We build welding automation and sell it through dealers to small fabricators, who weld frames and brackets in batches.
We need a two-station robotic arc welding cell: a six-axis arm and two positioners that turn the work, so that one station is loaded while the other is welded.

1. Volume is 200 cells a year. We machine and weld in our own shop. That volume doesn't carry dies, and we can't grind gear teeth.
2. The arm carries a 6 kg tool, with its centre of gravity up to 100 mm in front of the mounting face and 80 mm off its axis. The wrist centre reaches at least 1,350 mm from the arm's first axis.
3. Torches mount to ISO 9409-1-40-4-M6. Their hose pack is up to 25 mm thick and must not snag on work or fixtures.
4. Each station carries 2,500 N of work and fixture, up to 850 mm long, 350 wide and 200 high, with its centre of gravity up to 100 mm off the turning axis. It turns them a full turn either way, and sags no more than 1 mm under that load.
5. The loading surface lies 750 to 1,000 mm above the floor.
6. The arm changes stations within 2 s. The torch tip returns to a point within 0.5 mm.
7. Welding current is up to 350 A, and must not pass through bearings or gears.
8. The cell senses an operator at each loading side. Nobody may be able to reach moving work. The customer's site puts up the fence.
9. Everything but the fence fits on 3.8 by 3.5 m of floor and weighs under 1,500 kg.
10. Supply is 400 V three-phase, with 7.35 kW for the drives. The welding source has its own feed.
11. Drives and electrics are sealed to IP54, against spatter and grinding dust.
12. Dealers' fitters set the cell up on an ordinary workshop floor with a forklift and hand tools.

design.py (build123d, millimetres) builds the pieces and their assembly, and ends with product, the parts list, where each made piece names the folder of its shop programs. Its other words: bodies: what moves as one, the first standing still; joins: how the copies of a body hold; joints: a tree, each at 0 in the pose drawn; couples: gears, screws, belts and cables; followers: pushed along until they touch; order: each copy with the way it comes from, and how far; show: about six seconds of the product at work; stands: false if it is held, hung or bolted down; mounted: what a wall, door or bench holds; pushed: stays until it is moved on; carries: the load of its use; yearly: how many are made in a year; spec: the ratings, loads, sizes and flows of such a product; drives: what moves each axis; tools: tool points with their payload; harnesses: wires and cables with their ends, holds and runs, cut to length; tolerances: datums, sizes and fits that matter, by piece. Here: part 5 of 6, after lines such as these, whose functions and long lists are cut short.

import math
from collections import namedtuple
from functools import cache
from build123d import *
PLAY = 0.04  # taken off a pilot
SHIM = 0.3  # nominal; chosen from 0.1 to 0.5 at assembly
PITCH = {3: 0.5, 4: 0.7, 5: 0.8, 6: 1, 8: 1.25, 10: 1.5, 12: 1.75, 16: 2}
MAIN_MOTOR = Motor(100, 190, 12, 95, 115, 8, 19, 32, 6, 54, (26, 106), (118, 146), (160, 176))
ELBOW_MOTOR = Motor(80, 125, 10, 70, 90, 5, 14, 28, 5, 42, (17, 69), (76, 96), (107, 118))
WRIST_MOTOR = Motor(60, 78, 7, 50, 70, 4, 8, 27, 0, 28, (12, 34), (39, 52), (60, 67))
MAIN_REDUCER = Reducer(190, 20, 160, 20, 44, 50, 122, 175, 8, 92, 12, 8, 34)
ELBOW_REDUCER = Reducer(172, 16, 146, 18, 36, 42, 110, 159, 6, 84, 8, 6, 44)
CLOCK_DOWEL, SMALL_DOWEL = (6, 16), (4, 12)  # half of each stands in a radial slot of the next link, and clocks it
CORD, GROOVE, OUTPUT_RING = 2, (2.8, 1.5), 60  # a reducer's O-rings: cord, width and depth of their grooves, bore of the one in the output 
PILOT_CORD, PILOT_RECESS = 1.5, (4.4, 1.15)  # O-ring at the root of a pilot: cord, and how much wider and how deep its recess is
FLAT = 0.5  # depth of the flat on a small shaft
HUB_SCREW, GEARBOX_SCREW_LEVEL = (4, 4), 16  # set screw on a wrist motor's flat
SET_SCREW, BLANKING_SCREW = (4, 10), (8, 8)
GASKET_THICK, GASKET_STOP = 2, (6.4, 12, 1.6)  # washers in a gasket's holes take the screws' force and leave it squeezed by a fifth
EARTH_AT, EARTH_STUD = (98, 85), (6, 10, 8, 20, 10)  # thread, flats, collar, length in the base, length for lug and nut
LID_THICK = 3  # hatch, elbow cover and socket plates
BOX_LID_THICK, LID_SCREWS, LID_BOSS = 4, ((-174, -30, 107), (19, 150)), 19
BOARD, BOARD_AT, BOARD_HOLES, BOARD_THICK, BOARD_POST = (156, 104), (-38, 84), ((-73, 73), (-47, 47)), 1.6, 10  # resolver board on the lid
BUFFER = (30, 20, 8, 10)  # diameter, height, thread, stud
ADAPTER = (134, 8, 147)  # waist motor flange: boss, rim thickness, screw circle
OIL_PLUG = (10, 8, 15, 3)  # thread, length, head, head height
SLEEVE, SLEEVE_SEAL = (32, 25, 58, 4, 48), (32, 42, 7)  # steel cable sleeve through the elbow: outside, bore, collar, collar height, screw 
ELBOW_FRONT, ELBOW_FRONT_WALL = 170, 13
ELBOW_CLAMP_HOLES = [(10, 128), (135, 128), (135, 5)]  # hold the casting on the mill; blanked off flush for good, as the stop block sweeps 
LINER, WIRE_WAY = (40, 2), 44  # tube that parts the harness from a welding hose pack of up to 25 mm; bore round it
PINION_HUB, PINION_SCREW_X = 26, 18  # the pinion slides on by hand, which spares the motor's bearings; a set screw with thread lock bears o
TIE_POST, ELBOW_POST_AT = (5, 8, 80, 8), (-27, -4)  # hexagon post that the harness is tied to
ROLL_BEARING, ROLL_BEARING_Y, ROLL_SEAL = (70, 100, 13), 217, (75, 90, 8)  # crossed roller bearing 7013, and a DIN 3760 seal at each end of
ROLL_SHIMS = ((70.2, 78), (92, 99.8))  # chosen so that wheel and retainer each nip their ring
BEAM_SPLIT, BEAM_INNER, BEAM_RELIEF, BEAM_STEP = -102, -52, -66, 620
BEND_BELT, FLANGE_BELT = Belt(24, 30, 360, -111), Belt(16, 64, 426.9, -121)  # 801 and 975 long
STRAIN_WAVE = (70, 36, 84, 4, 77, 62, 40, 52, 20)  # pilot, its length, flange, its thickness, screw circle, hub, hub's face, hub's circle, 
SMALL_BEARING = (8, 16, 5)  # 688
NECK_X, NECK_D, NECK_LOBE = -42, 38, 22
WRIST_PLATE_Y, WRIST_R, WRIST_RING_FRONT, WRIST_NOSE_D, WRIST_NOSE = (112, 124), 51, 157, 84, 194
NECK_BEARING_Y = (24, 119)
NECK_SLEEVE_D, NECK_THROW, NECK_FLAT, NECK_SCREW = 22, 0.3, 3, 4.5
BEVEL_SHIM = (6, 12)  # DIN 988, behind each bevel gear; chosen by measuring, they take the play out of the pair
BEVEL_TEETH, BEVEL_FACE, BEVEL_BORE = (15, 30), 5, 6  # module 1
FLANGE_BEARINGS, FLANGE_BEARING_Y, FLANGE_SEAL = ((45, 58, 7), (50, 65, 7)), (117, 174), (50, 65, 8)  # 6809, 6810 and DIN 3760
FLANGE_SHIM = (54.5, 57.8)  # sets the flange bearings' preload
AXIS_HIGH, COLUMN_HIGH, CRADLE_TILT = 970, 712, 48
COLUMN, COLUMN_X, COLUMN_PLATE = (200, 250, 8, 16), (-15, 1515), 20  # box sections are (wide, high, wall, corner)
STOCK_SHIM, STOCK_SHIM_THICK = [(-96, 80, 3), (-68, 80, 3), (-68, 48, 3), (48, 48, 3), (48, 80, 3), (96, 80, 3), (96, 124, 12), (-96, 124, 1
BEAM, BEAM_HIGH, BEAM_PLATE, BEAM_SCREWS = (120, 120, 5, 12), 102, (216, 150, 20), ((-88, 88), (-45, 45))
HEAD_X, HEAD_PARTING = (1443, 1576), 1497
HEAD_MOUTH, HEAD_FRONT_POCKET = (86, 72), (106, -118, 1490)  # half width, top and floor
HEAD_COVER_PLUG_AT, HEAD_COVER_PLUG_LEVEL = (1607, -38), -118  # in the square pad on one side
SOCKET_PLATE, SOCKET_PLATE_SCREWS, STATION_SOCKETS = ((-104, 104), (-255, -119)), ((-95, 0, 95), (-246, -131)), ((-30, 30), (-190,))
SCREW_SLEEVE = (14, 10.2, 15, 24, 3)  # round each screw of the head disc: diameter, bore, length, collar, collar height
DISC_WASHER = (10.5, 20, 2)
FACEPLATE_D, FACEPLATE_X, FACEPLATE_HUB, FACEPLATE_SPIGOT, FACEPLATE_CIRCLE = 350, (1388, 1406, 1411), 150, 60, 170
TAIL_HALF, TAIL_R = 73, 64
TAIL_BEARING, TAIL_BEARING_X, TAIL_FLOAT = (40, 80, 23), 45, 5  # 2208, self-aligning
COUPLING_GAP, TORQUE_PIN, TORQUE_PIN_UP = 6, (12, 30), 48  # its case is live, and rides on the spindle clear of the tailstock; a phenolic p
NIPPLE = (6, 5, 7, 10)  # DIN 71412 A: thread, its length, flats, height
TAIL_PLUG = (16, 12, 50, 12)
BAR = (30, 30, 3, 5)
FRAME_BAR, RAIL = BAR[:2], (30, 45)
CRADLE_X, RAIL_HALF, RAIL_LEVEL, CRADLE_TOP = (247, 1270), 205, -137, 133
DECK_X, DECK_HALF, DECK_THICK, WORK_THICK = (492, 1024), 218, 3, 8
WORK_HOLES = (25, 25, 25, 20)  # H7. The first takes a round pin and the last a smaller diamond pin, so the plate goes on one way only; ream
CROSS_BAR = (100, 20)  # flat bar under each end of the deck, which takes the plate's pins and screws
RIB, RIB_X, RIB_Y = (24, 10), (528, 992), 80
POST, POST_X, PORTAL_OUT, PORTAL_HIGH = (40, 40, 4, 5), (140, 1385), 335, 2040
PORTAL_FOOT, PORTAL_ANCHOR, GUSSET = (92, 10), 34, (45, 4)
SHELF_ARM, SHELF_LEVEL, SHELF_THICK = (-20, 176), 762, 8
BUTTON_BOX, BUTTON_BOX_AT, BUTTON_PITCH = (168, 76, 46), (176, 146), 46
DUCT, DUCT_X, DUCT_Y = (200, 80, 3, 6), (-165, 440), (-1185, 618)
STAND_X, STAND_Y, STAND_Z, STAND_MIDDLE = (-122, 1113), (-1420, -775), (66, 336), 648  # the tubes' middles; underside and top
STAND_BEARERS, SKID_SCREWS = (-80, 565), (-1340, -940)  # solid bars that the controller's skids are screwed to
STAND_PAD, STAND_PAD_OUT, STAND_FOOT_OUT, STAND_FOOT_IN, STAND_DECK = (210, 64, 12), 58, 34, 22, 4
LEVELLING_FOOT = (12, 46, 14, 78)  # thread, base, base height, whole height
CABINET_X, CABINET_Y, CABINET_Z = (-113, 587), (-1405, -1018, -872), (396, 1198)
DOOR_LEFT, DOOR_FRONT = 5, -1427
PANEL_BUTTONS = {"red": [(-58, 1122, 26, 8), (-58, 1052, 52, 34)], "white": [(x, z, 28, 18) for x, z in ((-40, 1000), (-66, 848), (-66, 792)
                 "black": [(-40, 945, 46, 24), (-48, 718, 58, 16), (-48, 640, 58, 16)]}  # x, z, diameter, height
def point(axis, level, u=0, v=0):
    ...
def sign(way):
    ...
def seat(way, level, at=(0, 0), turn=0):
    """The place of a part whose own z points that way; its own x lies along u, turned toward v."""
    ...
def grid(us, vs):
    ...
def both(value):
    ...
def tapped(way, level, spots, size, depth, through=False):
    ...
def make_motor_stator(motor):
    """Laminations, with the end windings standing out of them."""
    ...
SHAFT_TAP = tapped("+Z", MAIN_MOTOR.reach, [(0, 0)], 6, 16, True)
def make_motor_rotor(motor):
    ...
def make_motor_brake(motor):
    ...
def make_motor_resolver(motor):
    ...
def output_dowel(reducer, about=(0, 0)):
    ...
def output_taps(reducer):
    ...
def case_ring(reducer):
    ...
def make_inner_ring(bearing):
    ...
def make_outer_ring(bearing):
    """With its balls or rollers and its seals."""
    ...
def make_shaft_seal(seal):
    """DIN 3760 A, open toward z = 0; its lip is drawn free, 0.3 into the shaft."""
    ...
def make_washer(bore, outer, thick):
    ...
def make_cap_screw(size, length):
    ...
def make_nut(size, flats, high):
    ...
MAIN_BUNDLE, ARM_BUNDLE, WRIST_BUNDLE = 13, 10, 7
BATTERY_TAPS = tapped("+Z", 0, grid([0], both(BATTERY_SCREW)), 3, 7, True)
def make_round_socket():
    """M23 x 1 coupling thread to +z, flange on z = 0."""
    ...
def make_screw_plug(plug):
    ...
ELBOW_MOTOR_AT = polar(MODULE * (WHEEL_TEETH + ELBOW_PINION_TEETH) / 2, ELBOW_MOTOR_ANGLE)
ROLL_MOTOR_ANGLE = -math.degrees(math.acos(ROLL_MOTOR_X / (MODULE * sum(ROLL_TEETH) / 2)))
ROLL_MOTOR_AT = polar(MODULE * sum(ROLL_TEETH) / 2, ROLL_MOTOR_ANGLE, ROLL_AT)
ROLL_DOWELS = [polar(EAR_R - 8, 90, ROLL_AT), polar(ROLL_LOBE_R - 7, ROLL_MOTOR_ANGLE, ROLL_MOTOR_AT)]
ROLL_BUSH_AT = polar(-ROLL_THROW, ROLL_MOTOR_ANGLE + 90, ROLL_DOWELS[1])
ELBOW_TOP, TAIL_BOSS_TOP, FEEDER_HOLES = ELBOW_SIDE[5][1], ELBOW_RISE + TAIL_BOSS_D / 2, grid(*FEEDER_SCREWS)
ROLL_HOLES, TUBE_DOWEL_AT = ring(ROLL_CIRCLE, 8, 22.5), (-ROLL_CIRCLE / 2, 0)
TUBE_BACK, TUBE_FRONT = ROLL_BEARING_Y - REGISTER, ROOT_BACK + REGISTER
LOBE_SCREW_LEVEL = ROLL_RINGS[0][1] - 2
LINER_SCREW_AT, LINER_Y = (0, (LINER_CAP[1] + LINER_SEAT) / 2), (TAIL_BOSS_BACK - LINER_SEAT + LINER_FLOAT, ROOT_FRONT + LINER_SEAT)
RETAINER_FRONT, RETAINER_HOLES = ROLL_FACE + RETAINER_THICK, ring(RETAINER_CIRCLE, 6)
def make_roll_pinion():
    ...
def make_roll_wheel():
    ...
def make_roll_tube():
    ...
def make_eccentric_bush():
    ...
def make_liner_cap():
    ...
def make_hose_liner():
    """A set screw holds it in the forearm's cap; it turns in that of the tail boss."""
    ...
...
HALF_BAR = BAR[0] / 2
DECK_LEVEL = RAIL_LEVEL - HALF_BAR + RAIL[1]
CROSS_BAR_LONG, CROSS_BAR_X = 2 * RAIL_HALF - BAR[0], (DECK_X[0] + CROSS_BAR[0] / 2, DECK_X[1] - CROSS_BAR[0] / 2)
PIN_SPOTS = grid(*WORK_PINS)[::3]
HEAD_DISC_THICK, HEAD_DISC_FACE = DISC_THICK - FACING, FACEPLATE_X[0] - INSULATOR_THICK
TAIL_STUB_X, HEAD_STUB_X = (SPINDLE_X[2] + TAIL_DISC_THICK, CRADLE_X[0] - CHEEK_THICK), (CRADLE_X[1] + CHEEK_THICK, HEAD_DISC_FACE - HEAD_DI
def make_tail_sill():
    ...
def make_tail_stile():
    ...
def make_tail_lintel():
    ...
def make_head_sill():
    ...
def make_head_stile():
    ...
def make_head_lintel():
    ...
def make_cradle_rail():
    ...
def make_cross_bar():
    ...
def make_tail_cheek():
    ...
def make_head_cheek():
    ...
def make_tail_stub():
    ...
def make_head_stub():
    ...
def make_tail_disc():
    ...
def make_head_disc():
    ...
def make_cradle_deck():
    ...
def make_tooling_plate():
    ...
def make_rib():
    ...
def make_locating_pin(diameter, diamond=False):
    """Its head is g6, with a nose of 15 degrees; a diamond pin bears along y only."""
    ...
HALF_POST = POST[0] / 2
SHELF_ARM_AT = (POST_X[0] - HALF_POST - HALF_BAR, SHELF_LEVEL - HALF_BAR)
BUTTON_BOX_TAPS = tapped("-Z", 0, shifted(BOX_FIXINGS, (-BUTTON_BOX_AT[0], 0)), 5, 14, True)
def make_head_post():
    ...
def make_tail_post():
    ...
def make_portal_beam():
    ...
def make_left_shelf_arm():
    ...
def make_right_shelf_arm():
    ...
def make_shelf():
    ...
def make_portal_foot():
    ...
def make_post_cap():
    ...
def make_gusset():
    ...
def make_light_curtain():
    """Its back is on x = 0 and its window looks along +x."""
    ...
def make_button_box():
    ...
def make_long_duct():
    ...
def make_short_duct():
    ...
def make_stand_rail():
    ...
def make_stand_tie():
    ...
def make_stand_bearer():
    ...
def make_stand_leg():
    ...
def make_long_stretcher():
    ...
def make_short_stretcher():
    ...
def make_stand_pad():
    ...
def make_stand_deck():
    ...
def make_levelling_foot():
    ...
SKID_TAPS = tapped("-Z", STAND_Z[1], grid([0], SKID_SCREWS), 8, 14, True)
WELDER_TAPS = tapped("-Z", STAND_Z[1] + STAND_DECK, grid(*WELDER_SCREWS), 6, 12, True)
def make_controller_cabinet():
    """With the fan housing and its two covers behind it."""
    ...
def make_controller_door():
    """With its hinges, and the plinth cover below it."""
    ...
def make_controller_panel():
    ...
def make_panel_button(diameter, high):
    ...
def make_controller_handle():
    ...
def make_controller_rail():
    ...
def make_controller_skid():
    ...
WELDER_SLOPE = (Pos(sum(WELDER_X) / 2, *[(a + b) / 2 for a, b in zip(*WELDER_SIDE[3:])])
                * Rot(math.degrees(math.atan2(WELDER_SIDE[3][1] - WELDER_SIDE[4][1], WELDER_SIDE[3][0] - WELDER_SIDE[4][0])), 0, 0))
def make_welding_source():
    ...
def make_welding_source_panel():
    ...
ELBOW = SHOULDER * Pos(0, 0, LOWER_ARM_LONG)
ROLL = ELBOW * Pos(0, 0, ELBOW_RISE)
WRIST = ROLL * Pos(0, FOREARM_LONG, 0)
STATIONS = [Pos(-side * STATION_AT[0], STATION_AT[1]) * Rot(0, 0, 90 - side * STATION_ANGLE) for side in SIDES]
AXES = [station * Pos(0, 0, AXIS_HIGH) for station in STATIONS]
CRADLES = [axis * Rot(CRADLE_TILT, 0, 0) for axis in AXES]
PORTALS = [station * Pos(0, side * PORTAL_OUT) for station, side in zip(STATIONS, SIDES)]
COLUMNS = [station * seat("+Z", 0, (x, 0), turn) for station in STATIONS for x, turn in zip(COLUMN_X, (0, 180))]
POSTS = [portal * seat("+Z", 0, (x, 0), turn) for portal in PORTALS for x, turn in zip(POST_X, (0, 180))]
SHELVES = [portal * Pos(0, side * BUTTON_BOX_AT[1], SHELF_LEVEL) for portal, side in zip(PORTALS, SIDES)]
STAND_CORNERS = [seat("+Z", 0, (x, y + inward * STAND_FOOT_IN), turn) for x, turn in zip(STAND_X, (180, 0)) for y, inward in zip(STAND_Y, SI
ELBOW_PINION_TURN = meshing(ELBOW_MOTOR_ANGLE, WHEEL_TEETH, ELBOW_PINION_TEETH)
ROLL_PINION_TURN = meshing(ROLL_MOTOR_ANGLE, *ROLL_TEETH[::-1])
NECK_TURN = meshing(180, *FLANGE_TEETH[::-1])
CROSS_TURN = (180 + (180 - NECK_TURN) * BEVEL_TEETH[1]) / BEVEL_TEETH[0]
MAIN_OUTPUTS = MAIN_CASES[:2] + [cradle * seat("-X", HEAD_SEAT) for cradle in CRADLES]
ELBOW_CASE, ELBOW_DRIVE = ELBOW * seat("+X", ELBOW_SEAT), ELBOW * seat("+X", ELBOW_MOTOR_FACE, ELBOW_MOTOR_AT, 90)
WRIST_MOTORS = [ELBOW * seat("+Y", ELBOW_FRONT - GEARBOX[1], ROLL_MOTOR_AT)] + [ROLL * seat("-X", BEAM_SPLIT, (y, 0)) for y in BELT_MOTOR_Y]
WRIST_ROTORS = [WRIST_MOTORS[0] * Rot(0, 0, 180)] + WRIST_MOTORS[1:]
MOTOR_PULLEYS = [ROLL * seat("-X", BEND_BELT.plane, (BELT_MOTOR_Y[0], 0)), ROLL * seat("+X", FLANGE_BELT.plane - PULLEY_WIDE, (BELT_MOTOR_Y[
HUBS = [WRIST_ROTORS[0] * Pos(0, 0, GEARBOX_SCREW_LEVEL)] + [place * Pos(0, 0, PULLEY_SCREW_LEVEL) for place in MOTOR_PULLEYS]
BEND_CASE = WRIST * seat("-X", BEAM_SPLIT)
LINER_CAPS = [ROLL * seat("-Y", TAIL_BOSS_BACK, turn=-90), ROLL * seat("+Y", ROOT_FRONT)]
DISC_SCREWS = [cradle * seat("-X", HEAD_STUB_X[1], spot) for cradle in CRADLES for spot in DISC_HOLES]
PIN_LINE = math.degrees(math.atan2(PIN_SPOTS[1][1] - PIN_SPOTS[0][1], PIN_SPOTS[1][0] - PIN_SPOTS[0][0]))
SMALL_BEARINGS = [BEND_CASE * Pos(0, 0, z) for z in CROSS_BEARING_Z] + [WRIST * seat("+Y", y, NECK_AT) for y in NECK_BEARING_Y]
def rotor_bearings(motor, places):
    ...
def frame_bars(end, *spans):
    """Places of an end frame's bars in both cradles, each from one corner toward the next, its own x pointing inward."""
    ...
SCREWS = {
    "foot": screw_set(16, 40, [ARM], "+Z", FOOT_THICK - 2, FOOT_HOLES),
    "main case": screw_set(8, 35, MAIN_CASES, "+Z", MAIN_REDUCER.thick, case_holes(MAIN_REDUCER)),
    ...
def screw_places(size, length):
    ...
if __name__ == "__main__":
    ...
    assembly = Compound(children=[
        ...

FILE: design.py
        *[place * make_motor_stator(WRIST_MOTOR) for place in WRIST_MOTORS],  # Wrist motor stator
        *[place * make_motor_rotor(WRIST_MOTOR) for place in WRIST_ROTORS],  # Wrist motor rotor
        *[place * seat("+X", WRIST_MOTOR.shaft / 2 - FLAT + HUB_SCREW[1]) * make_set_screw(*HUB_SCREW) for place in HUBS],  # Hub screw
        ELBOW * seat("+X", PINION_SCREW_X, ELBOW_MOTOR_AT, ELBOW_PINION_TURN) * seat("+X", PINION_HUB / 2) * make_set_screw(*HUB_SCREW),  # Hub screw-4
        *[place * make_motor_brake(WRIST_MOTOR) for place in WRIST_MOTORS],  # Wrist motor brake
        *[place * make_motor_resolver(WRIST_MOTOR) for place in WRIST_MOTORS],  # Wrist motor resolver
        *rotor_bearings(WRIST_MOTOR, WRIST_MOTORS),  # Wrist motor bearing
        ELBOW * seat("+Y", ELBOW_FRONT, ROLL_MOTOR_AT) * make_gearbox_case(),  # Gearbox case-1
        WRIST_ROTORS[0] * make_gearbox_input(),  # Gearbox input-1

        ELBOW * seat("+Y", ELBOW_FRONT, ROLL_MOTOR_AT, ROLL_PINION_TURN) * make_gearbox_output(),  # Gearbox output-1
        ELBOW * seat("+Y", 0, ROLL_MOTOR_AT, ROLL_PINION_TURN) * make_roll_pinion(),  # Roll pinion-1
        ELBOW * make_roll_housing(),  # Roll housing-1
        *[ELBOW * dowelled("+Y", ELBOW_FRONT, spot, CLOCK_DOWEL) * make_dowel(*CLOCK_DOWEL) for spot in ROLL_DOWELS],  # Large dowel
        *[place * dowelled("+Z", MAIN_REDUCER.out, output_dowel(MAIN_REDUCER), CLOCK_DOWEL) * make_dowel(*CLOCK_DOWEL) for place in MAIN_OUTPUTS],  # Large dowel
        ELBOW_CASE * dowelled("+Z", ELBOW_REDUCER.out, output_dowel(ELBOW_REDUCER), CLOCK_DOWEL) * make_dowel(*CLOCK_DOWEL),  # Large dowel-7
        ELBOW * seat("+Y", LOBE_SCREW_LEVEL, ROLL_BUSH_AT, ROLL_MOTOR_ANGLE + 90) * make_eccentric_bush(),  # Eccentric bush-1
        ROLL * seat("+Y", ROLL_BEARING_Y) * make_outer_ring(ROLL_BEARING),  # Roll bearing outer ring-1
        ROLL * seat("+Y", ROLL_BEARING_Y) * make_inner_ring(ROLL_BEARING),  # Roll bearing inner ring-1
        ROLL * seat("-Y", ROLL_BEARING_Y) * make_washer(*ROLL_SHIMS[0], SHIM),  # Inner roll shim-1
        ROLL * seat("-Y", ROLL_BEARING_Y) * make_washer(*ROLL_SHIMS[1], SHIM),  # Outer roll shim-1
        ROLL * seat("+Y", 0) * make_seal_retainer(),  # Seal retainer-1
        ROLL * seat("+Y", RETAINER_FRONT - ROLL_SEAL[2]) * make_shaft_seal(ROLL_SEAL),  # Roll seal-1
        ROLL * seat("-Y", ELBOW_FRONT) * make_shaft_seal(ROLL_SEAL),  # Roll seal-2
        ROLL * seat("+Y", 0) * make_roll_wheel(),  # Roll wheel-1
        ROLL * seat("+Y", 0) * make_roll_tube(),  # Roll tube-1
        ROLL * make_forearm(),  # Forearm-1
        ROLL * make_forearm_cover(),  # Forearm cover-1
        *[place * make_liner_cap() for place in LINER_CAPS],  # Liner cap
        ROLL * seat("+Y", 0) * make_hose_liner(),  # Hose liner-1
        *[place * make_motor_plate() for place in WRIST_MOTORS[1:]],  # Motor plate
        MOTOR_PULLEYS[0] * make_motor_pulley(BEND_BELT.motor_teeth),  # Bend motor pulley-1
        WRIST * seat("-X", BEND_BELT.plane) * make_pulley(BEND_BELT.driven_teeth, STRAIN_WAVE[8]),  # Bend pulley-1
        WRIST * seat("-X", BEND_BELT.plane) * make_belt(BEND_BELT),  # Bend belt-1
        MOTOR_PULLEYS[1] * make_motor_pulley(FLANGE_BELT.motor_teeth),  # Flange motor pulley-1
        WRIST * seat("-X", FLANGE_BELT.plane, turn=CROSS_TURN) * make_pulley(FLANGE_BELT.driven_teeth),  # Flange pulley-1
        WRIST * seat("-X", FLANGE_BELT.plane) * make_belt(FLANGE_BELT),  # Flange belt-1
        BEND_CASE * make_circular_spline(),  # Circular spline-1
        BEND_CASE * make_flexspline(),  # Flexspline-1
        BEND_CASE * make_wave_generator(),  # Wave generator-1
        *[place * make_outer_ring(SMALL_BEARING) for place in SMALL_BEARINGS],  # Small bearing outer ring
        *[place * make_inner_ring(SMALL_BEARING) for place in SMALL_BEARINGS],  # Small bearing inner ring
        WRIST * seat("-X", BEAM_SPLIT, turn=CROSS_TURN) * make_cross_shaft(),  # Cross shaft-1
        WRIST * seat("-X", NECK_X, turn=CROSS_TURN) * make_bevel_gear(*BEVEL_TEETH, CROSS_ENDS[1] - APEX_Z - SHIM, 10),  # Bevel pinion-1
        WRIST * seat("+Y", 0, NECK_AT, NECK_TURN) * make_bevel_gear(*BEVEL_TEETH[::-1], NECK_BEARING_Y[0] - SHIM, 12),  # Bevel wheel-1
        WRIST * seat("+Y", 0, NECK_AT, NECK_TURN) * make_neck_shaft(),  # Neck shaft-1
        *[place * make_washer(BEVEL_SHIM[0] + PLAY, BEVEL_SHIM[1], SHIM) for place in (BEND_CASE * seat("-Z", CROSS_ENDS[1]), WRIST * seat("-Y", NECK_BEARING_Y[0], NECK_AT))],  # Bevel shim
        WRIST * seat("+Y", 0, NECK_SLEEVE_AT) * make_neck_sleeve(),  # Neck sleeve-1
        *[WRIST * seat("-X", NECK_X - NECK_SLEEVE_D / 2 + NECK_FLAT - SET_SCREW[1], spot) * make_set_screw(*SET_SCREW) for spot in NECK_SCREWS],  # Set screw
        LINER_CAPS[1] * seat("+X", LINER[0] / 2 + SET_SCREW[1], LINER_SCREW_AT) * make_set_screw(*SET_SCREW),  # Set screw-3
        WRIST * make_tilt_body(),  # Tilt body-1
        WRIST * make_flange_housing(),  # Flange housing-1
        *[WRIST * dowelled("+Y", WRIST_PLATE_Y[1], spot, SMALL_DOWEL) * make_dowel(*SMALL_DOWEL) for spot in WRIST_DOWELS],  # Small dowel
        ROLL * dowelled("+Y", TUBE_FRONT, TUBE_DOWEL_AT, SMALL_DOWEL) * make_dowel(*SMALL_DOWEL),  # Small dowel-3
        WRIST * dowelled("+X", TILT_SEAT, TILT_DOWEL_AT, SMALL_DOWEL) * make_dowel(*SMALL_DOWEL),  # Small dowel-4
        WRIST * seat("-Y", FLANGE_BEARING_Y[0]) * make_washer(*FLANGE_SHIM, SHIM),  # Flange shim-1
        WRIST * seat("+Y", FLANGE_BEARING_Y[0]) * make_outer_ring(FLANGE_BEARINGS[0]),  # Rear flange bearing outer ring-1
        WRIST * seat("+Y", FLANGE_BEARING_Y[0]) * make_inner_ring(FLANGE_BEARINGS[0]),  # Rear flange bearing inner ring-1
        WRIST * seat("+Y", FLANGE_BEARING_Y[1]) * make_outer_ring(FLANGE_BEARINGS[1]),  # Front flange bearing outer ring-1
        WRIST * seat("+Y", FLANGE_BEARING_Y[1]) * make_inner_ring(FLANGE_BEARINGS[1]),  # Front flange bearing inner ring-1
        WRIST * seat("+Y", WRIST_NOSE - FLANGE_SEAL[2]) * make_shaft_seal(FLANGE_SEAL),  # Flange seal-1
        WRIST * seat("+Y", 0) * make_tool_flange(),  # Tool flange-1
        *[place * make_column_foot() for place in COLUMNS],  # Column foot
        *[place * Pos(0, 0, COLUMN_PLATE) * make_column() for place in COLUMNS],  # Column
        *[place * Pos(0, 0, COLUMN_NECK) * make_tail_column_top() for place in COLUMNS[::2]],  # Tail column top
        *[place * Pos(COLUMN_X[1], 0, COLUMN_NECK) * make_head_column_top() for place in STATIONS],  # Head column top
        *[place * Pos(x, 0, COLUMN_HIGH) * side * make_stock_shim() for place in STATIONS for x in COLUMN_X for side in (Pos(0, 0, -STOCK_SHIM_THICK), seat("-Z", 0))],  # Stock shim
        *[place * seat("+X", COLUMN[0] / 2, (0, BEAM_HIGH)) * make_beam_plate() for place in COLUMNS],  # Beam plate
        *[place * seat("+X", BEAM_ENDS[0] + BEAM_PLATE[2], (0, BEAM_HIGH)) * make_tie_beam() for place in STATIONS],  # Tie beam
        *[axis * make_headstock() for axis in AXES],  # Headstock
        *[axis * seat("-X", HEAD_FRONT_POCKET[2], spot) * make_set_screw(*BLANKING_SCREW) for axis in AXES for spot in HEAD_CLAMP_HOLES],  # Blanking screw
        *[axis * seat("+X", HEAD_RIM) * make_headstock_gasket() for axis in AXES],  # Headstock gasket
        *[axis * seat("+X", HEAD_RIM, spot) * make_washer(*GASKET_STOP) for axis in AXES for spot in HEAD_RIM_HOLES],  # Gasket stop
        *[axis * make_headstock_cover() for axis in AXES],  # Headstock cover
        *[axis * seat("-Y", HEAD_COVER_PLUG_LEVEL, HEAD_COVER_PLUG_AT) * make_screw_plug(OIL_PLUG) for axis in AXES],  # Screw plug
        *[axis * seat("+X", HEAD_X[1]) * make_socket_plate() for axis in AXES],  # Socket plate
        *[axis * seat("+X", HEAD_X[1] + LID_THICK, grid(*STATION_SOCKETS)[0]) * make_round_socket() for axis in AXES],  # Signal socket
        *[axis * seat("+X", HEAD_X[1] + LID_THICK, grid(*STATION_SOCKETS)[1]) * make_round_socket() for axis in AXES],  # Round socket
        *[cradle * seat("+X", 0) * make_faceplate() for cradle in CRADLES],  # Faceplate
        *[cradle * seat("+X", FACEPLATE_X[0]) * make_sealing_cap() for cradle in CRADLES],  # Sealing cap
        *[cradle * seat("-X", FACEPLATE_X[0]) * make_insulating_ring() for cradle in CRADLES],  # Insulating ring
        *[cradle * seat("+X", HEAD_DISC_FACE) * make_insulating_disc() for cradle in CRADLES],  # Insulating disc
        *[place * make_insulating_sleeve() for place in DISC_SCREWS],  # Insulating sleeve
        *[place * Pos(0, 0, SCREW_SLEEVE[4]) * make_washer(*DISC_WASHER) for place in DISC_SCREWS],  # Disc washer
        *[axis * make_tailstock() for axis in AXES],  # Tailstock
        *[axis * seat("-Y", TAIL_PLUG_LEVEL) * make_screw_plug(TAIL_PLUG) for axis in AXES],  # Grease cap
        *[axis * Pos(0, 0, NIPPLE_LEVEL) * make_grease_nipple() for axis in AXES],  # Grease nipple
        *[axis * dowelled("-X", -TAIL_HALF, (0, TORQUE_PIN_UP), TORQUE_PIN) * make_torque_pin() for axis in AXES],  # Torque pin
        *[axis * seat("+X", 0) * make_insulating_bush() for axis in AXES],  # Insulating bush
        *[axis * seat("+X", TAIL_BEARING_X) * make_outer_ring(TAIL_BEARING) for axis in AXES],  # Tail bearing outer ring
        *[axis * seat("+X", TAIL_BEARING_X) * make_inner_ring(TAIL_BEARING) for axis in AXES],  # Tail bearing inner ring
        *[axis * seat("+X", TAIL_HALF) * make_bearing_cap() for axis in AXES],  # Bearing cap
        *[cradle * seat("+X", 0) * make_tail_spindle() for cradle in CRADLES],  # Tail spindle
        *[axis * seat("-X", -TAIL_HALF, turn=180) * make_earth_coupling_case() for axis in AXES],  # Earth coupling case
        *[axis * seat("-X", -TAIL_HALF) * make_earth_coupling_ring() for axis in AXES],  # Earth coupling ring
        *[cradle * seat("-X", TAIL_STUB_X[0]) * make_tail_disc() for cradle in CRADLES],  # Tail disc
        *[cradle * seat("+X", 0) * make_tail_stub() for cradle in CRADLES],  # Tail stub
        *[cradle * seat("+X", TAIL_STUB_X[1]) * make_tail_cheek() for cradle in CRADLES],  # Tail cheek
        *[place * make_tail_sill() for place in frame_bars("tail", (0, 3))],  # Tail sill
        *[place * make_tail_stile() for place in frame_bars("tail", (0, 1), (3, 2))],  # Tail stile
        *[place * make_tail_lintel() for place in frame_bars("tail", (1, 2))],  # Tail lintel
        *[cradle * seat("+X", CRADLE_X[0] + BAR[0], (y, DECK_LEVEL - RAIL[1] / 2)) * make_cradle_rail() for cradle in CRADLES for y in both(RAIL_HALF)],  # Cradle rail
        *[cradle * seat("+Z", DECK_LEVEL - CROSS_BAR[1] / 2, (x, 0), turn) * seat("-Y", 0) * make_cross_bar() for cradle in CRADLES for x, turn in zip(CROSS_BAR_X, (0, 180))],  # Cross bar
        *[place * make_head_sill() for place in frame_bars("head", (0, 3))],  # Head sill
        *[place * make_head_stile() for place in frame_bars("head", (0, 1), (3, 2))],  # Head stile
        *[place * make_head_lintel() for place in frame_bars("head", (1, 2))],  # Head lintel
        *[cradle * seat("+X", CRADLE_X[1]) * make_head_cheek() for cradle in CRADLES],  # Head cheek
        *[cradle * seat("+X", 0) * make_head_stub() for cradle in CRADLES],  # Head stub
        *[cradle * seat("+X", HEAD_STUB_X[1]) * make_head_disc() for cradle in CRADLES],  # Head disc
        *[cradle * Pos(0, 0, DECK_LEVEL) * make_cradle_deck() for cradle in CRADLES],  # Cradle deck
        *[cradle * Pos(*PIN_SPOTS[0], DECK_LEVEL + DECK_THICK) * make_locating_pin(WORK_HOLES[0]) for cradle in CRADLES],  # Locating pin
        *[cradle * seat("+Z", DECK_LEVEL + DECK_THICK, PIN_SPOTS[1], PIN_LINE) * make_locating_pin(WORK_HOLES[-1], True) for cradle in CRADLES],  # Diamond pin
        *[cradle * Pos(0, 0, DECK_LEVEL + DECK_THICK) * make_tooling_plate() for cradle in CRADLES],  # Tooling plate
        *[cradle * seat("+X", 0, (y, DECK_LEVEL + DECK_THICK + WORK_THICK + RIB[1] / 2)) * make_rib() for cradle in CRADLES for y in both(RIB_Y)],  # Rib
        *[place * make_portal_foot() for place in POSTS],  # Portal foot
        *[place * Pos(0, 0, PORTAL_FOOT[1]) * make_tail_post() for place in POSTS[::2]],  # Tail post
        *[place * Pos(0, 0, PORTAL_FOOT[1]) * make_head_post() for place in POSTS[1::2]],  # Head post
        *[place * Pos(0, 0, PORTAL_HIGH - POST[2]) * make_post_cap() for place in POSTS],  # Post cap
        *[place * seat("+X", HALF_POST, (0, PORTAL_HIGH - POST[2] - HALF_POST)) * make_portal_beam() for place in POSTS[::2]],  # Portal beam
        *[place * seat("+Y", -GUSSET[1] / 2, (HALF_POST, PORTAL_HIGH - POST[2] - POST[0])) * make_gusset() for place in POSTS],  # Gusset
        *[place * Pos(HALF_POST, 0) * make_light_curtain() for place in POSTS],  # Light curtain
        PORTALS[0] * seat("+Y", SHELF_ARM[0], SHELF_ARM_AT) * make_left_shelf_arm(),  # Left shelf arm-1
        PORTALS[1] * seat("-Y", -SHELF_ARM[0], SHELF_ARM_AT) * make_right_shelf_arm(),  # Right shelf arm-1
        *[place * make_shelf() for place in SHELVES],  # Shelf
        *[place * Pos(BUTTON_BOX_AT[0], 0, SHELF_THICK) * make_button_box() for place in SHELVES],  # Button box
        seat("+Y", DUCT_Y[0], (DUCT_X[1], DUCT[1] / 2)) * make_long_duct(),  # Long duct-1
        seat("+X", DUCT_X[0], (DUCT_Y[1], DUCT[1] / 2)) * make_short_duct(),  # Short duct-1
        *[seat("+X", STAND_X[0] - HALF_BAR, (y, STAND_Z[1] - HALF_BAR)) * make_stand_rail() for y in STAND_Y],  # Stand rail
        *[seat("+Y", STAND_Y[0] + HALF_BAR, (x, STAND_Z[1] - HALF_BAR)) * make_stand_bearer() for x in STAND_BEARERS],  # Stand bearer
        *[seat("+Y", STAND_Y[0] + HALF_BAR, (x, STAND_Z[1] - HALF_BAR)) * make_stand_tie() for x in (STAND_MIDDLE, STAND_X[1])],  # Stand tie
        *[seat("+Y", STAND_Y[0] + HALF_BAR, (x, STAND_Z[0] + HALF_BAR)) * make_stand_tie() for x in STAND_X],  # Stand tie
        *[Pos(x, y, STAND_Z[0]) * make_stand_leg() for y in STAND_Y for x in (STAND_X[0], STAND_MIDDLE, STAND_X[1])],  # Stand leg
        seat("+X", STAND_X[0] + HALF_BAR, (STAND_Y[0], STAND_Z[0] + HALF_BAR)) * make_long_stretcher(),  # Long stretcher-1
        *[seat("+X", STAND_MIDDLE + HALF_BAR, (y, STAND_Z[0] + HALF_BAR)) * make_short_stretcher() for y in STAND_Y],  # Short stretcher
        *[place * Pos(0, 0, STAND_Z[0] - STAND_PAD[2]) * make_stand_pad() for place in STAND_CORNERS],  # Stand pad
        *[place * Pos(STAND_FOOT_OUT, 0) * make_levelling_foot() for place in STAND_CORNERS],  # Levelling foot
        *[place * seat("-Z", STAND_Z[0] - STAND_PAD[2], (STAND_FOOT_OUT, 0)) * make_nut(LEVELLING_FOOT[0], 18, 10.8) for place in STAND_CORNERS],  # Foot lock nut
        Pos(0, 0, STAND_Z[1]) * make_stand_deck(),  # Stand deck-1
        Pos() * make_controller_cabinet(),  # Controller cabinet-1
        Pos() * make_controller_door(),  # Controller door-1
        Pos() * make_controller_handle(),  # Controller handle-1
        Pos() * make_controller_panel(),  # Controller panel-1
        seat("-Y", DOOR_FRONT + 4, PANEL_BUTTONS["red"][0][:2]) * make_panel_button(*PANEL_BUTTONS["red"][0][2:]),  # Controller lamp-1
        seat("-Y", DOOR_FRONT + 4, PANEL_BUTTONS["red"][1][:2]) * make_panel_button(*PANEL_BUTTONS["red"][1][2:]),  # Controller stop button-1
        *[seat("-Y", DOOR_FRONT + 4, (x, z)) * make_panel_button(diameter, high) for x, z, diameter, high in PANEL_BUTTONS["white"]],  # Controller button
        *[Pos(x, 0) * make_controller_rail() for x in (CABINET_X[0] + 20, CABINET_X[1] - 20)],  # Controller lifting rail
        *[Pos(x, 0) * make_controller_skid() for x in STAND_BEARERS],  # Controller skid
        Pos() * make_welding_source(),  # Welding source-1
        WELDER_SLOPE * make_welding_source_panel(),  # Welding source panel-1
        *[place * make_cap_screw(3, 6) for place in screw_places(3, 6)],  # Cap screw M3x6
        *[place * make_cap_screw(3, 8) for place in screw_places(3, 8)],  # Cap screw M3x8
        *[place * make_cap_screw(3, 10) for place in screw_places(3, 10)],  # Cap screw M3x10
        *[place * make_cap_screw(4, 8) for place in screw_places(4, 8)],  # Cap screw M4x8
        *[place * make_cap_screw(4, 10) for place in screw_places(4, 10)],  # Cap screw M4x10
        *[place * make_cap_screw(4, 12) for place in screw_places(4, 12)],  # Cap screw M4x12
        *[place * make_cap_screw(4, 20) for place in screw_places(4, 20)],  # Cap screw M4x20
        *[place * make_cap_screw(4, 35) for place in screw_places(4, 35)],  # Cap screw M4x35
        *[place * make_cap_screw(5, 8) for place in screw_places(5, 8)],  # Cap screw M5x8
        *[place * make_cap_screw(5, 10) for place in screw_places(5, 10)],  # Cap screw M5x10
        *[place * make_cap_screw(5, 12) for place in screw_places(5, 12)],  # Cap screw M5x12
        *[place * make_cap_screw(5, 16) for place in screw_places(5, 16)],  # Cap screw M5x16
        *[place * make_cap_screw(5, 20) for place in screw_places(5, 20)],  # Cap screw M5x20
        *[place * make_cap_screw(5, 40) for place in screw_places(5, 40)],  # Cap screw M5x40
        *[place * make_cap_screw(5, 80) for place in screw_places(5, 80)],  # Cap screw M5x80
        *[place * make_cap_screw(6, 12) for place in screw_places(6, 12)],  # Cap screw M6x12
        *[place * make_cap_screw(6, 20) for place in screw_places(6, 20)],  # Cap screw M6x20
        *[place * make_cap_screw(6, 25) for place in screw_places(6, 25)],  # Cap screw M6x25
        *[place * make_cap_screw(6, 30) for place in screw_places(6, 30)],  # Cap screw M6x30
        *[place * make_cap_screw(6, 35) for place in screw_places(6, 35)],  # Cap screw M6x35
        *[place * make_cap_screw(6, 40) for place in screw_places(6, 40)],  # Cap screw M6x40
        *[place * make_cap_screw(6, 70) for place in screw_places(6, 70)],  # Cap screw M6x70
        *[place * make_cap_screw(6, 80) for place in screw_places(6, 80)],  # Cap screw M6x80
        *[place * make_cap_screw(8, 20) for place in screw_places(8, 20)],  # Cap screw M8x20
        *[place * make_cap_screw(8, 25) for place in screw_places(8, 25)],  # Cap screw M8x25
        *[place * make_cap_screw(8, 30) for place in screw_places(8, 30)],  # Cap screw M8x30
        *[place * make_cap_screw(8, 35) for place in screw_places(8, 35)],  # Cap screw M8x35
        *[place * make_cap_screw(8, 40) for place in screw_places(8, 40)],  # Cap screw M8x40
        *[place * make_cap_screw(10, 35) for place in screw_places(10, 35)],  # Cap screw M10x35
        *[place * make_cap_screw(10, 50) for place in screw_places(10, 50)],  # Cap screw M10x50
        *[place * make_cap_screw(12, 30) for place in screw_places(12, 30)],  # Cap screw M12x30
        *[place * make_cap_screw(12, 35) for place in screw_places(12, 35)],  # Cap screw M12x35
        *[place * make_cap_screw(12, 40) for place in screw_places(12, 40)],  # Cap screw M12x40
        *[place * make_cap_screw(12, 45) for place in screw_places(12, 45)],  # Cap screw M12x45
        *[place * make_cap_screw(16, 40) for place in screw_places(16, 40)],  # Cap screw M16x40
    ])


# ======== The product

ORANGE, DARK, YELLOW, GREY, WHITE = "#e8651f paint", "#40403d paint", "#f2ee14 paint", "#c2c6da paint", "#f6f6ee paint"
BLACK, ZINC, BRIGHT = "blackened steel", "zinc steel", "ground steel"
IRON, ALLOY, ALUMINIUM, ALUMINIUM_SHEET = "ductile iron", "aluminium A356", "aluminium 6061-T6", "aluminium 5052-H32"
STEEL, CARBON_STEEL, GEAR_STEEL, ACETAL, RUBBER = "mild steel S235", "steel C45", "alloy steel 42CrMo4", "acetal (POM)", "rubber NBR"
PHENOLIC = "phenolic laminate"


def made(material, finish, *names):
    return {name: {"folder": name.lower().replace(" ", "_"), "material": material, "finish": finish} for name in names}


def bought(what, finish, grams, material="steel", **more):
    return {"bought": what, "finish": finish, "grams": grams, "material": material, **more}


def threads(cuts):
    return [{"male": False, "d": cut.size, "pitch": PITCH[cut.size], "from": list(point(cut.way, cut.level, *spot)), "to": list(point(cut.way, cut.level - sign(cut.way) * cut.depth, *spot))}
            for cut in cuts for spot in cut.spots]


def stud(size, start, end):
    return [{"male": True, "d": size, "pitch": PITCH[size], "from": [0, 0, start], "to": [0, 0, end]}]


def motor_pieces(kind, what, finish, case, stator, rotor, brake, resolver, bearing, **shaft):
    return {f"{kind} motor case": bought(what, finish, case, "aluminium"), f"{kind} motor stator": bought(what, "copper", stator), f"{kind} motor rotor": bought(what, BRIGHT, rotor, **shaft),
            f"{kind} motor brake": bought(what, BLACK, brake), f"{kind} motor resolver": bought(what, "brass", resolver), f"{kind} motor bearing": bought(what, BRIGHT, bearing)}


def reducer_pieces(kind, what, reducer, case, carrier, bearing, disc, gear):
    return {f"{kind} reducer case": bought(what, ORANGE, case), f"{kind} reducer carrier": bought(what, BRIGHT, carrier, threads=threads(output_taps(reducer))),
            f"{kind} reducer bearing": bought(what, BRIGHT, bearing), f"{kind} reducer disc": bought(what, BRIGHT, disc), f"{kind} reducer input": bought(what, BRIGHT, gear)}


def bearing_pieces(kind, what, outer, inner):
    return {f"{kind} bearing outer ring": bought(what, BRIGHT, outer, "bearing steel"), f"{kind} bearing inner ring": bought(what, BRIGHT, inner, "bearing steel")}


CYCLOIDAL = "cycloidal reducer, two-stage, 121 to 1, 600 N m, peak 1500 N m, with angular contact main bearings and output seal"
GEARHEAD = "strain wave gearbox 20 for a motor flange of 60, without backlash, 50 to 1, 25 N m, peak 56 N m"
STRAIN_WAVE_UNIT = "strain wave reducer, flat hollow unit 20, 50 to 1, 25 N m, bore 14, with crossed roller bearing"
CONTROLLER = "control cabinet for eight axes, 400 V three-phase, with safe axis monitoring and a contactor pair for the arm and for each station"
WELDER = "MIG/MAG welding source, 3 x 400 V, 350 A"
EARTH_COUPLING = "rotary earth coupling 400 A, bore 36, shaft-mounted"

PIECES = {
    **made(IRON, ORANGE, "Base", "Turret", "Lower arm", "Headstock", "Tailstock"),
    **made(ALLOY, ORANGE, "Connector box", "Elbow housing", "Roll housing", "Forearm", "Forearm cover", "Tilt body", "Flange housing", "Headstock cover"),
    **made(ALUMINIUM, ORANGE, "Arm cap", "Seal retainer", "Waist motor flange", "Liner cap"),
    **made(ALUMINIUM_SHEET, ORANGE, "Elbow cover"),
    **made(GEAR_STEEL, BLACK, "Centre gear", "Elbow pinion", "Roll pinion", "Roll wheel", "Roll tube", "Cross shaft", "Neck shaft", "Tool flange", "Waist stop pin", "Eccentric bush", "Cable sleeve"),
    **made(CARBON_STEEL, BLACK, "Bearing cap", "Neck sleeve"),
    **made(CARBON_STEEL, ZINC, "Faceplate", "Tail spindle"),
    **made(STEEL, ZINC, "Motor plate", "Stock shim"),
    **made(STEEL, ORANGE, "Box lid", "Battery hatch", "Cable guard", "Stop cover", "Shoulder hood", "Socket plate", "Elbow stop block"),
    **made(STEEL, DARK, "Column foot", "Column", "Tail column top", "Head column top", "Beam plate", "Tie beam"),
    **made(STEEL, YELLOW, *[f"{end} {part}" for end in ("Tail", "Head") for part in ("disc", "stub", "cheek", "sill", "stile", "lintel")], "Cradle rail", "Cross bar", "Cradle deck"),
    **made(STEEL, WHITE, "Tooling plate", "Rib"),
    **made(STEEL, GREY, "Pedestal foot", "Pedestal tube", "Pedestal top", "Long duct", "Short duct", "Portal foot", "Tail post", "Head post", "Post cap", "Portal beam", "Gusset",
           "Left shelf arm", "Right shelf arm", "Shelf", "Stand rail", "Stand bearer", "Stand tie", "Stand leg", "Long stretcher", "Short stretcher", "Stand pad", "Stand deck"),
    **made(ACETAL, "white plastic", "Hose liner"),
    **made(PHENOLIC, "#5a3a22 plastic", "Insulating disc", "Insulating ring", "Insulating bush", "Torque pin"),
    **made("PA12", "#e8651f plastic", "Harness holder", "Harness guide"),
    **made(RUBBER, "black rubber", "Box gasket", "Lid gasket", "Hatch gasket", "Headstock gasket"),
    **made("FR4", "green plastic", "Resolver board"),

    **motor_pieces("Main", "AC servo motor 400 V 1.5 kW, 4.8 N m, 4000 rpm at most, flange 100, with shaft seal, resolver and 24 V spring brake 8 N m", ORANGE, 2100, 2100, 1700, 700, 130, 80, threads=threads(SHAFT_TAP)),
    **motor_pieces("Elbow", "AC servo motor 400 V 750 W, 2.4 N m, 4500 rpm at most, flange 80, with shaft seal, resolver and 24 V spring brake 3.2 N m", BLACK, 850, 1050, 640, 330, 60, 35),
    **motor_pieces("Wrist", "AC servo motor 400 V 200 W, 0.48 N m, 5000 rpm at most, flange 60, with shaft seal, resolver and 24 V spring brake 0.8 N m", BLACK, 350, 270, 130, 120, 25, 10),
    **reducer_pieces("Main", CYCLOIDAL, MAIN_REDUCER, 3000, 4400, 450, 850, 280),
    "Shoulder reducer input": bought(CYCLOIDAL, BRIGHT, 520),
    **reducer_pieces("Elbow", "cycloidal reducer, hollow, 36.57 to 1, 265 N m, peak 660 N m, with angular contact main bearings and seals", ELBOW_REDUCER, 2100, 2400, 370, 720, 260),
    "Gearbox case": bought(GEARHEAD, BLACK, 600, threads=threads(GEARBOX_TAPS)), "Gearbox input": bought(GEARHEAD, BRIGHT, 70, threads=threads(GEARBOX_HUB_TAP)), "Gearbox output": bought(GEARHEAD, BRIGHT, 180),
    "Circular spline": bought(STRAIN_WAVE_UNIT, BLACK, 480), "Flexspline": bought(STRAIN_WAVE_UNIT, BRIGHT, 300, threads=threads(STRAIN_WAVE_TAPS)), "Wave generator": bought(STRAIN_WAVE_UNIT, BRIGHT, 130),
    **bearing_pieces("Roll", "crossed roller bearing 70 x 100 x 13, preloaded, 19.4 kN, static 27.7 kN", 210, 140),
    **bearing_pieces("Small", "ball bearing 688-2Z, 8 x 16 x 5, 1.3 kN", 3, 1.5),
    **bearing_pieces("Rear flange", "thin section bearing 6809-2RS C3, 45 x 58 x 7, radial, 5.3 kN", 24, 16),
    **bearing_pieces("Front flange", "thin section bearing 6810-2RS C3, 50 x 65 x 7, radial, 6.1 kN", 31, 21),
    **bearing_pieces("Tail", "self-aligning ball bearing 2208-2RS, 40 x 80 x 23, 20 kN", 340, 160),
    "Roll seal": bought("rotary shaft seal 75 x 90 x 8, type A, nbr", "black rubber", 30, "rubber"),
    "Sleeve seal": bought("rotary shaft seal 32 x 42 x 7, type A, nbr", "black rubber", 8, "rubber"),
    "Flange seal": bought("rotary shaft seal 50 x 65 x 8, type A, nbr", "black rubber", 21, "rubber"),
    "Riser grommet": bought("split conical cable grommet, nbr, for a hole of 40 and a bundle of 13", "black rubber", 18, "rubber"),
    "Sealing cap": bought("end cap 40 x 7, nbr on a steel insert", "black rubber", 12, "rubber"),
    **{f"{name} O-ring": {"bought": f"ORING {bore}x{cord}"} for name, bore, cord in (("Main case", case_ring(MAIN_REDUCER), CORD), ("Elbow case", case_ring(ELBOW_REDUCER), CORD), ("Output", OUTPUT_RING, CORD),
                                                                                     ("Motor", MAIN_MOTOR.pilot, PILOT_CORD), ("Waist flange", ADAPTER[0], PILOT_CORD),
                                                                                     ("Elbow motor", ELBOW_MOTOR.pilot, PILOT_CORD), ("Sleeve", SLEEVE[0], PILOT_CORD))},
    **{f"{name} shim": bought(f"shim ring {bore} x {outer} x {SHIM}", BRIGHT, grams)
       for name, (bore, outer), grams in (("Inner roll", ROLL_SHIMS[0], 2), ("Outer roll", ROLL_SHIMS[1], 2), ("Flange", FLANGE_SHIM, 0.5), ("Bevel", BEVEL_SHIM, 0.2))},
    "Bend motor pulley": bought("timing pulley HTD 3M, 24 teeth, 6 mm belt, with hub, bore 8 with flat", "aluminium", 12, "aluminium", threads=threads(PULLEY_TAP)),
    "Bend pulley": bought("timing pulley HTD 3M, 30 teeth, 6 mm belt, bore 20", BLACK, 22),
    "Flange motor pulley": bought("timing pulley HTD 3M, 16 teeth, 6 mm belt, with hub, bore 8 with flat", BLACK, 16, threads=threads(PULLEY_TAP)),
    "Flange pulley": bought("timing pulley HTD 3M, 64 teeth, 6 mm belt, bore 8 with flat", "aluminium", 68, "aluminium"),
    "Bend belt": bought("timing belt HTD 3M, 3 mm pitch, 6 wide, endless, 801 long, 267 teeth", "black rubber", 11, "rubber"),
    "Flange belt": bought("timing belt HTD 3M, 3 mm pitch, 6 wide, endless, 975 long, 325 teeth", "black rubber", 13, "rubber"),
    "Bevel pinion": bought("stock bevel gear, module 1, 15 teeth, hardened and lapped, bore 6 with flat", BLACK, 7),
    "Bevel wheel": bought("stock bevel gear, module 1, 30 teeth, hardened and lapped, bore 6 with flat", BLACK, 24),
    "Earth coupling case": bought(EARTH_COUPLING, "#30302e paint", 1500), "Earth coupling ring": bought(EARTH_COUPLING, "copper", 380, "copper"),
    "Buffer": bought("polyurethane buffer 30 x 20, 90 Shore A, M8 stud", "#c8551a plastic", 28, "rubber", threads=stud(BUFFER[2], 0, -BUFFER[3])),
    "Screw plug": bought("screw plug M10 with collar and bonded seal", ORANGE, 8, threads=stud(OIL_PLUG[0], 0, -OIL_PLUG[1])),
    "Grease cap": bought("grease filler cap 50, M16", DARK, 190, threads=stud(TAIL_PLUG[0], 0, -TAIL_PLUG[1])),
    "Grease nipple": bought("grease nipple DIN 71412 A, M6", ZINC, 3, threads=stud(NIPPLE[0], 0, -NIPPLE[1])),
    "Insulating sleeve": bought("insulating sleeve with collar for M10, epoxy glass", "#b8c48a plastic", 4, "FR4"),
    "Locating pin": bought("locating pin DIN 6321 B 25 x 15, hardened", BRIGHT, 68), "Diamond pin": bought("locating pin DIN 6321 C 20 x 15, relieved, hardened", BRIGHT, 37),
    "Elbow stop pin": bought("dowel ISO 8734 20 x 80, hardened", BRIGHT, 195),
    "Pivot dowel": bought("slotted spring pin ISO 8752 6 x 50, heavy duty, 26.04 kN", BLACK, 7, "spring steel"),
    **{f"{size} cable clip": bought(f"cushioned loop clamp for a bundle of {bundle} mm", ZINC, grams)
       for size, bundle, grams in (("Large", MAIN_BUNDLE, 8), ("Medium", ARM_BUNDLE, 7), ("Small", WRIST_BUNDLE, 5))},
    "Earth stud": bought("earthing stud M6 with serrated hexagon collar", "brass", 12, "brass", threads=stud(6, 0, -EARTH_STUD[3]) + stud(6, EARTH_STUD[2], EARTH_STUD[2] + EARTH_STUD[4])),
    "Tie post": bought("hexagon standoff M5 x 80, male-female", ZINC, 34, threads=stud(5, 0, -TIE_POST[3])),
    "Board standoff": bought("hexagon standoff M3 x 10, male-female", "brass", 2, "brass", threads=stud(3, 0, -BOX_LID_THICK) + threads(tapped("+Z", BOARD_POST, [(0, 0)], 3, 7))),
    "Power socket": bought("heavy-duty bulkhead socket, size 16 B, 40 crimp contacts and PE, 500 V 10 A", "aluminium", 220, "aluminium"),
    "Round socket": bought("M23 power flange socket, 5 contacts and PE, 630 V 20 A", "nickel", 55, "brass"),
    "Signal socket": bought("M23 signal flange socket, 12 contacts of 1 mm for 0.08 to 0.56 mm2", "nickel", 50, "brass"),
    "Backup battery": bought("lithium backup pack 7.2 V 2.6 Ah for the turn counters, with PTC fuse, lead and two M3 inserts", "black plastic", 70, "ABS", threads=threads(BATTERY_TAPS)),
    "Light curtain": bought("safety light curtain bar, sender or receiver of a pair, type 4, 24 V, 950 mm field, with M8 socket", "#101010 paint", 950, "aluminium"),
    "Button box": bought("operator station, 24 V: start, reset and emergency stop, with M8 socket", "#d5d8ea plastic", 420, "PC", threads=threads(BUTTON_BOX_TAPS)),
    "Levelling foot": bought("levelling foot M12 x 60, base 46, 500 kg", ZINC, 170, threads=stud(LEVELLING_FOOT[0], LEVELLING_FOOT[2] + 8, LEVELLING_FOOT[3])),
    "Controller cabinet": bought(CONTROLLER, "#b4b8ae paint", 128000), "Controller door": bought(CONTROLLER, "#e6dfbc paint", 12000),
    "Controller handle": bought(CONTROLLER, "#262624 plastic", 200, "PA6"), "Controller panel": bought(CONTROLLER, "#1c1c1a plastic", 1500, "ABS"),
    "Controller lamp": bought(CONTROLLER, "#d01010 plastic", 20, "PC"), "Controller stop button": bought(CONTROLLER, "#e01010 plastic", 60, "PC"),
    "Controller button": bought(CONTROLLER, "white plastic", 25, "PC"), "Controller lifting rail": bought(CONTROLLER, "#333331 paint", 1200), "Controller skid": bought(CONTROLLER, "#222220 paint", 2900, threads=threads(SKID_TAPS)),
    "Welding source": bought(WELDER, GREY, 45000, threads=threads(WELDER_TAPS)), "Welding source panel": bought(WELDER, "#e8f0f6 plastic", 150, "PC"),
    "Large dowel": {"bought": "ISO2338 6x16"}, "Small dowel": {"bought": "ISO2338 4x12"}, "Set screw": {"bought": "ISO4026 M4x10"},
    "Foot dowel": {"bought": "ISO2338 12x24"}, "Disc washer": {"bought": "ISO7089 M10"},
    "Blanking screw": {"bought": "ISO4026 M8x8", "finish": ORANGE}, "Guard nut": {"bought": "ISO4032 M5"}, "Earth nut": {"bought": "ISO4032 M6"},
    "Hub screw": {"bought": "ISO4026 M4x4"}, "Gasket stop": {"bought": "ISO7089 M6"}, "Foot lock nut": {"bought": "ISO4032 M12"},
    **{f"Cap screw M{size}x{length}": {"bought": f"ISO4762 M{size}x{length}", "finish": BLACK} for size, length, _ in SCREWS.values()},
}


def copies(piece, count, share=1, before=0):
    """The names of a piece's copies; with a share, that lot of so many, after those that come before."""
    return [f"{piece}-{before + k + 1}" for k in range(count * (share - 1), count * share)]


def screws(key, share=1, of=1):
    size, length, places = SCREWS[key]
    before = sum(len(SCREWS[other].places) for other in list(SCREWS)[:list(SCREWS).index(key)] if SCREWS[other][:2] == (size, length))
    count = len(places) // of
    return [f"Cap screw M{size}x{length}-{before + count * (share - 1) + k + 1}" for k in range(count)]


def all_screws(*keys):
    return [name for key in keys for name in screws(key)]


def motor_frame(kind, k):
    return [f"{kind} motor {part}-{k}" for part in ("case", "stator", "brake", "resolver")] + copies(f"{kind} motor bearing", 2, k)


def whole_motor(kind, k):
    return motor_frame(kind, k) + [f"{kind} motor rotor-{k}"]


def reducer_frame(kind, k):
    return [f"{kind} reducer case-{k}"] + copies(f"{kind} reducer bearing", 2, k)


def reducer_output(kind, k):
    return [f"{kind} reducer carrier-{k}"] + copies(f"{kind} reducer disc", 2, k)


def whole_reducer(kind, k, gear):
    return reducer_frame(kind, k) + reducer_output(kind, k) + [gear]


def whole_bearing(kind, k):
    return [f"{kind} bearing outer ring-{k}", f"{kind} bearing inner ring-{k}"]


def end_frame(end, k):
    return [f"{end} sill-{k}", *copies(f"{end} stile", 2, k), f"{end} lintel-{k}", f"{end} cheek-{k}", f"{end} stub-{k}", f"{end} disc-{k}"]


ELBOW_BLANKS = copies("Blanking screw", len(ELBOW_CLAMP_HOLES + FEEDER_HOLES))
MAIN_INPUTS = {1: "Main reducer input-1", 2: "Shoulder reducer input-1", 3: "Main reducer input-2", 4: "Main reducer input-3"}
BODIES = {
    "floor": ["Pedestal foot-1"],
    "turret": ["Turret-1", "Waist motor flange-1", "Cable guard-1", "Guard nut-1", "Stop cover-1", "Buffer-1", "Buffer-2", "Screw plug-1", "Large cable clip-3", "Large cable clip-4", "Medium cable clip-1",
               "Riser grommet-1", "Screw plug-4", "Waist flange O-ring-1", *copies("Main case O-ring", 2), *copies("Motor O-ring", 2),
               *reducer_frame("Main", 1), *reducer_frame("Main", 2), *motor_frame("Main", 1), *motor_frame("Main", 2), *screws("main case", 1, 2), *screws("main motor", 1, 2),
               *screws("clip")[2:], *all_screws("waist flange", "guard", "guard clip", "stop cover"), "Pivot dowel-1", "Screw plug-10"],
    "stop pin": ["Waist stop pin-1"],
    "waist rotor": ["Main motor rotor-1", MAIN_INPUTS[1], *screws("input gear", 1, 3)],
    "shoulder rotor": ["Main motor rotor-2", MAIN_INPUTS[2], *screws("shoulder input gear")],
    "lower arm": ["Lower arm-1", "Shoulder hood-1", "Harness holder-1", "Harness guide-1", "Arm cap-1", "Cable sleeve-1", *reducer_output("Main", 2), *reducer_output("Elbow", 1),
                  "Output O-ring-2", "Output O-ring-5", "Sleeve O-ring-1", "Large dowel-4", "Large dowel-7", "Elbow stop block-1", "Buffer-3", "Buffer-4",
                  *all_screws("shoulder output", "hood", "holder", "arm cap", "elbow output", "sleeve", "stop block")],
    "elbow housing": ["Elbow housing-1", "Elbow cover-1", "Screw plug-2", "Tie post-1", "Small cable clip-1", "Gearbox case-1", "Roll housing-1", "Eccentric bush-1", "Seal retainer-1", *copies("Roll seal", 2),
                      "Sleeve seal-1", "Elbow motor O-ring-1", "Elbow stop pin-1", "Liner cap-1", *screws("liner cap", 1, 2), *copies("Screw plug", 14)[10:],
                      *ELBOW_BLANKS, *copies("Large dowel", 2), "Roll bearing outer ring-1", *reducer_frame("Elbow", 1), *motor_frame("Elbow", 1), *motor_frame("Wrist", 1),
                      "Elbow case O-ring-1", "Outer roll shim-1", *screws("wrist motor", 1, 3), *all_screws("wall clip", "elbow case", "elbow motor", "elbow cover", "gearbox", "ear", "lobe", "retainer")],
    "centre gear": ["Centre gear-1", "Elbow reducer input-1"],
    "elbow rotor": ["Elbow motor rotor-1", "Elbow pinion-1", "Hub screw-4"],
    "roll pinion": ["Roll pinion-1", "Gearbox output-1"],
    "roll rotor": ["Wrist motor rotor-1", "Gearbox input-1", "Hub screw-1"],
    "forearm": ["Forearm-1", "Forearm cover-1", "Roll wheel-1", "Roll tube-1", "Inner roll shim-1", "Screw plug-3", "Small dowel-3", "Circular spline-1", "Bend belt-1", "Flange belt-1",
                "Roll bearing inner ring-1", *copies("Motor plate", 2), *motor_frame("Wrist", 2), *motor_frame("Wrist", 3), *screws("wrist motor")[4:],
                "Hose liner-1", "Liner cap-2", "Set screw-3", "Small cable clip-2", *screws("liner cap", 2, 2), *all_screws("root clip", "roll tube", "motor plate", "bend case", "forearm cover")],
    "wave generator": ["Wave generator-1", "Bend pulley-1", "Small bearing outer ring-2"],
    "bend rotor": ["Wrist motor rotor-2", "Bend motor pulley-1", "Hub screw-2"],
    "tilt body": ["Tilt body-1", "Flexspline-1", "Flange housing-1", "Neck sleeve-1", *copies("Set screw", 2), "Flange shim-1", "Flange seal-1", "Rear flange bearing outer ring-1", "Front flange bearing outer ring-1",
                  "Small bearing outer ring-1", *copies("Small bearing outer ring", 2, 2), *copies("Small dowel", 2), "Small dowel-4", *all_screws("tilt body", "flange housing")],
    "tool flange": ["Tool flange-1", "Rear flange bearing inner ring-1", "Front flange bearing inner ring-1"],
    "neck shaft": ["Neck shaft-1", "Bevel wheel-1", "Bevel shim-2", *copies("Small bearing inner ring", 2, 2)],
    "cross shaft": ["Cross shaft-1", "Bevel pinion-1", "Bevel shim-1", "Flange pulley-1", *copies("Small bearing inner ring", 2)],
    "flange rotor": ["Wrist motor rotor-3", "Flange motor pulley-1", "Hub screw-3"],
    **{f"cradle {k}": [f"Faceplate-{k}", f"Tail spindle-{k}", f"Tail bearing inner ring-{k}", f"Earth coupling ring-{k}", f"Cradle deck-{k}", f"Tooling plate-{k}", *end_frame("Tail", k), *end_frame("Head", k),
                       *copies("Cradle rail", 2, k), *copies("Cross bar", 2, k), *copies("Rib", 2, k), f"Locating pin-{k}", f"Diamond pin-{k}", *reducer_output("Main", k + 2), f"Large dowel-{k + 4}",
                       f"Insulating disc-{k}", f"Insulating ring-{k}", *copies("Insulating sleeve", 6, k), *copies("Disc washer", 6, k),
                       f"Output O-ring-{k + 2}", f"Sealing cap-{k}", *[name for key in ("faceplate", "head disc", "tail disc", "coupling ring", "tooling plate") for name in screws(key, k, 2)]] for k in (1, 2)},
    **{f"station {k} rotor": [f"Main motor rotor-{k + 2}", MAIN_INPUTS[k + 2], *screws("input gear", k + 1, 3)] for k in (1, 2)},
}


def joined(how, piece, *others):
    return [[piece, other, how] for other in others]


def station_joins(k):
    """The welds are MAG fillets and butts."""
    rails, posts, arm = copies("Cradle rail", 2, k), (f"Tail post-{k}", f"Head post-{k}"), ("Left", "Right")[k - 1] + " shelf arm-1"
    joins = joined("weld", f"Tie beam-{k}", *copies("Beam plate", 2, k)) + joined("weld", f"Cradle deck-{k}", *rails, *copies("Cross bar", 2, k)) + joined("weld", f"Tooling plate-{k}", *copies("Rib", 2, k))
    joins += joined("weld", f"Portal beam-{k}", *posts, *copies("Gusset", 2, k)) + joined("weld", arm, posts[0], f"Shelf-{k}")
    for n, end, post, rail in zip((2 * k - 1, 2 * k), ("Tail", "Head"), posts, rails):
        sill, left, right, lintel, sheet, stub, disc = end_frame(end, k)
        joins += joined("weld", f"Column-{n}", f"Column foot-{n}", f"{end} column top-{k}") + joined("weld", post, f"Portal foot-{n}", f"Post cap-{n}", f"Gusset-{n}")
        joins += joined("weld", sill, left, right, *rails) + joined("weld", lintel, left, right) + joined("weld", sheet, sill, left, right, lintel) + joined("weld", stub, sheet, disc)
        joins += joined("weld", rail, *copies("Cross bar", 2, k))
    pressed = [*zip(copies("Cross bar", 2, k), (f"Locating pin-{k}", f"Diamond pin-{k}")), (f"Tail spindle-{k}", f"Tail bearing inner ring-{k}"), (f"Faceplate-{k}", f"Insulating ring-{k}")]
    return joins + [[*pair, "press"] for pair in pressed] + joined("press", f"Tailstock-{k}", f"Insulating bush-{k}", f"Torque pin-{k}")
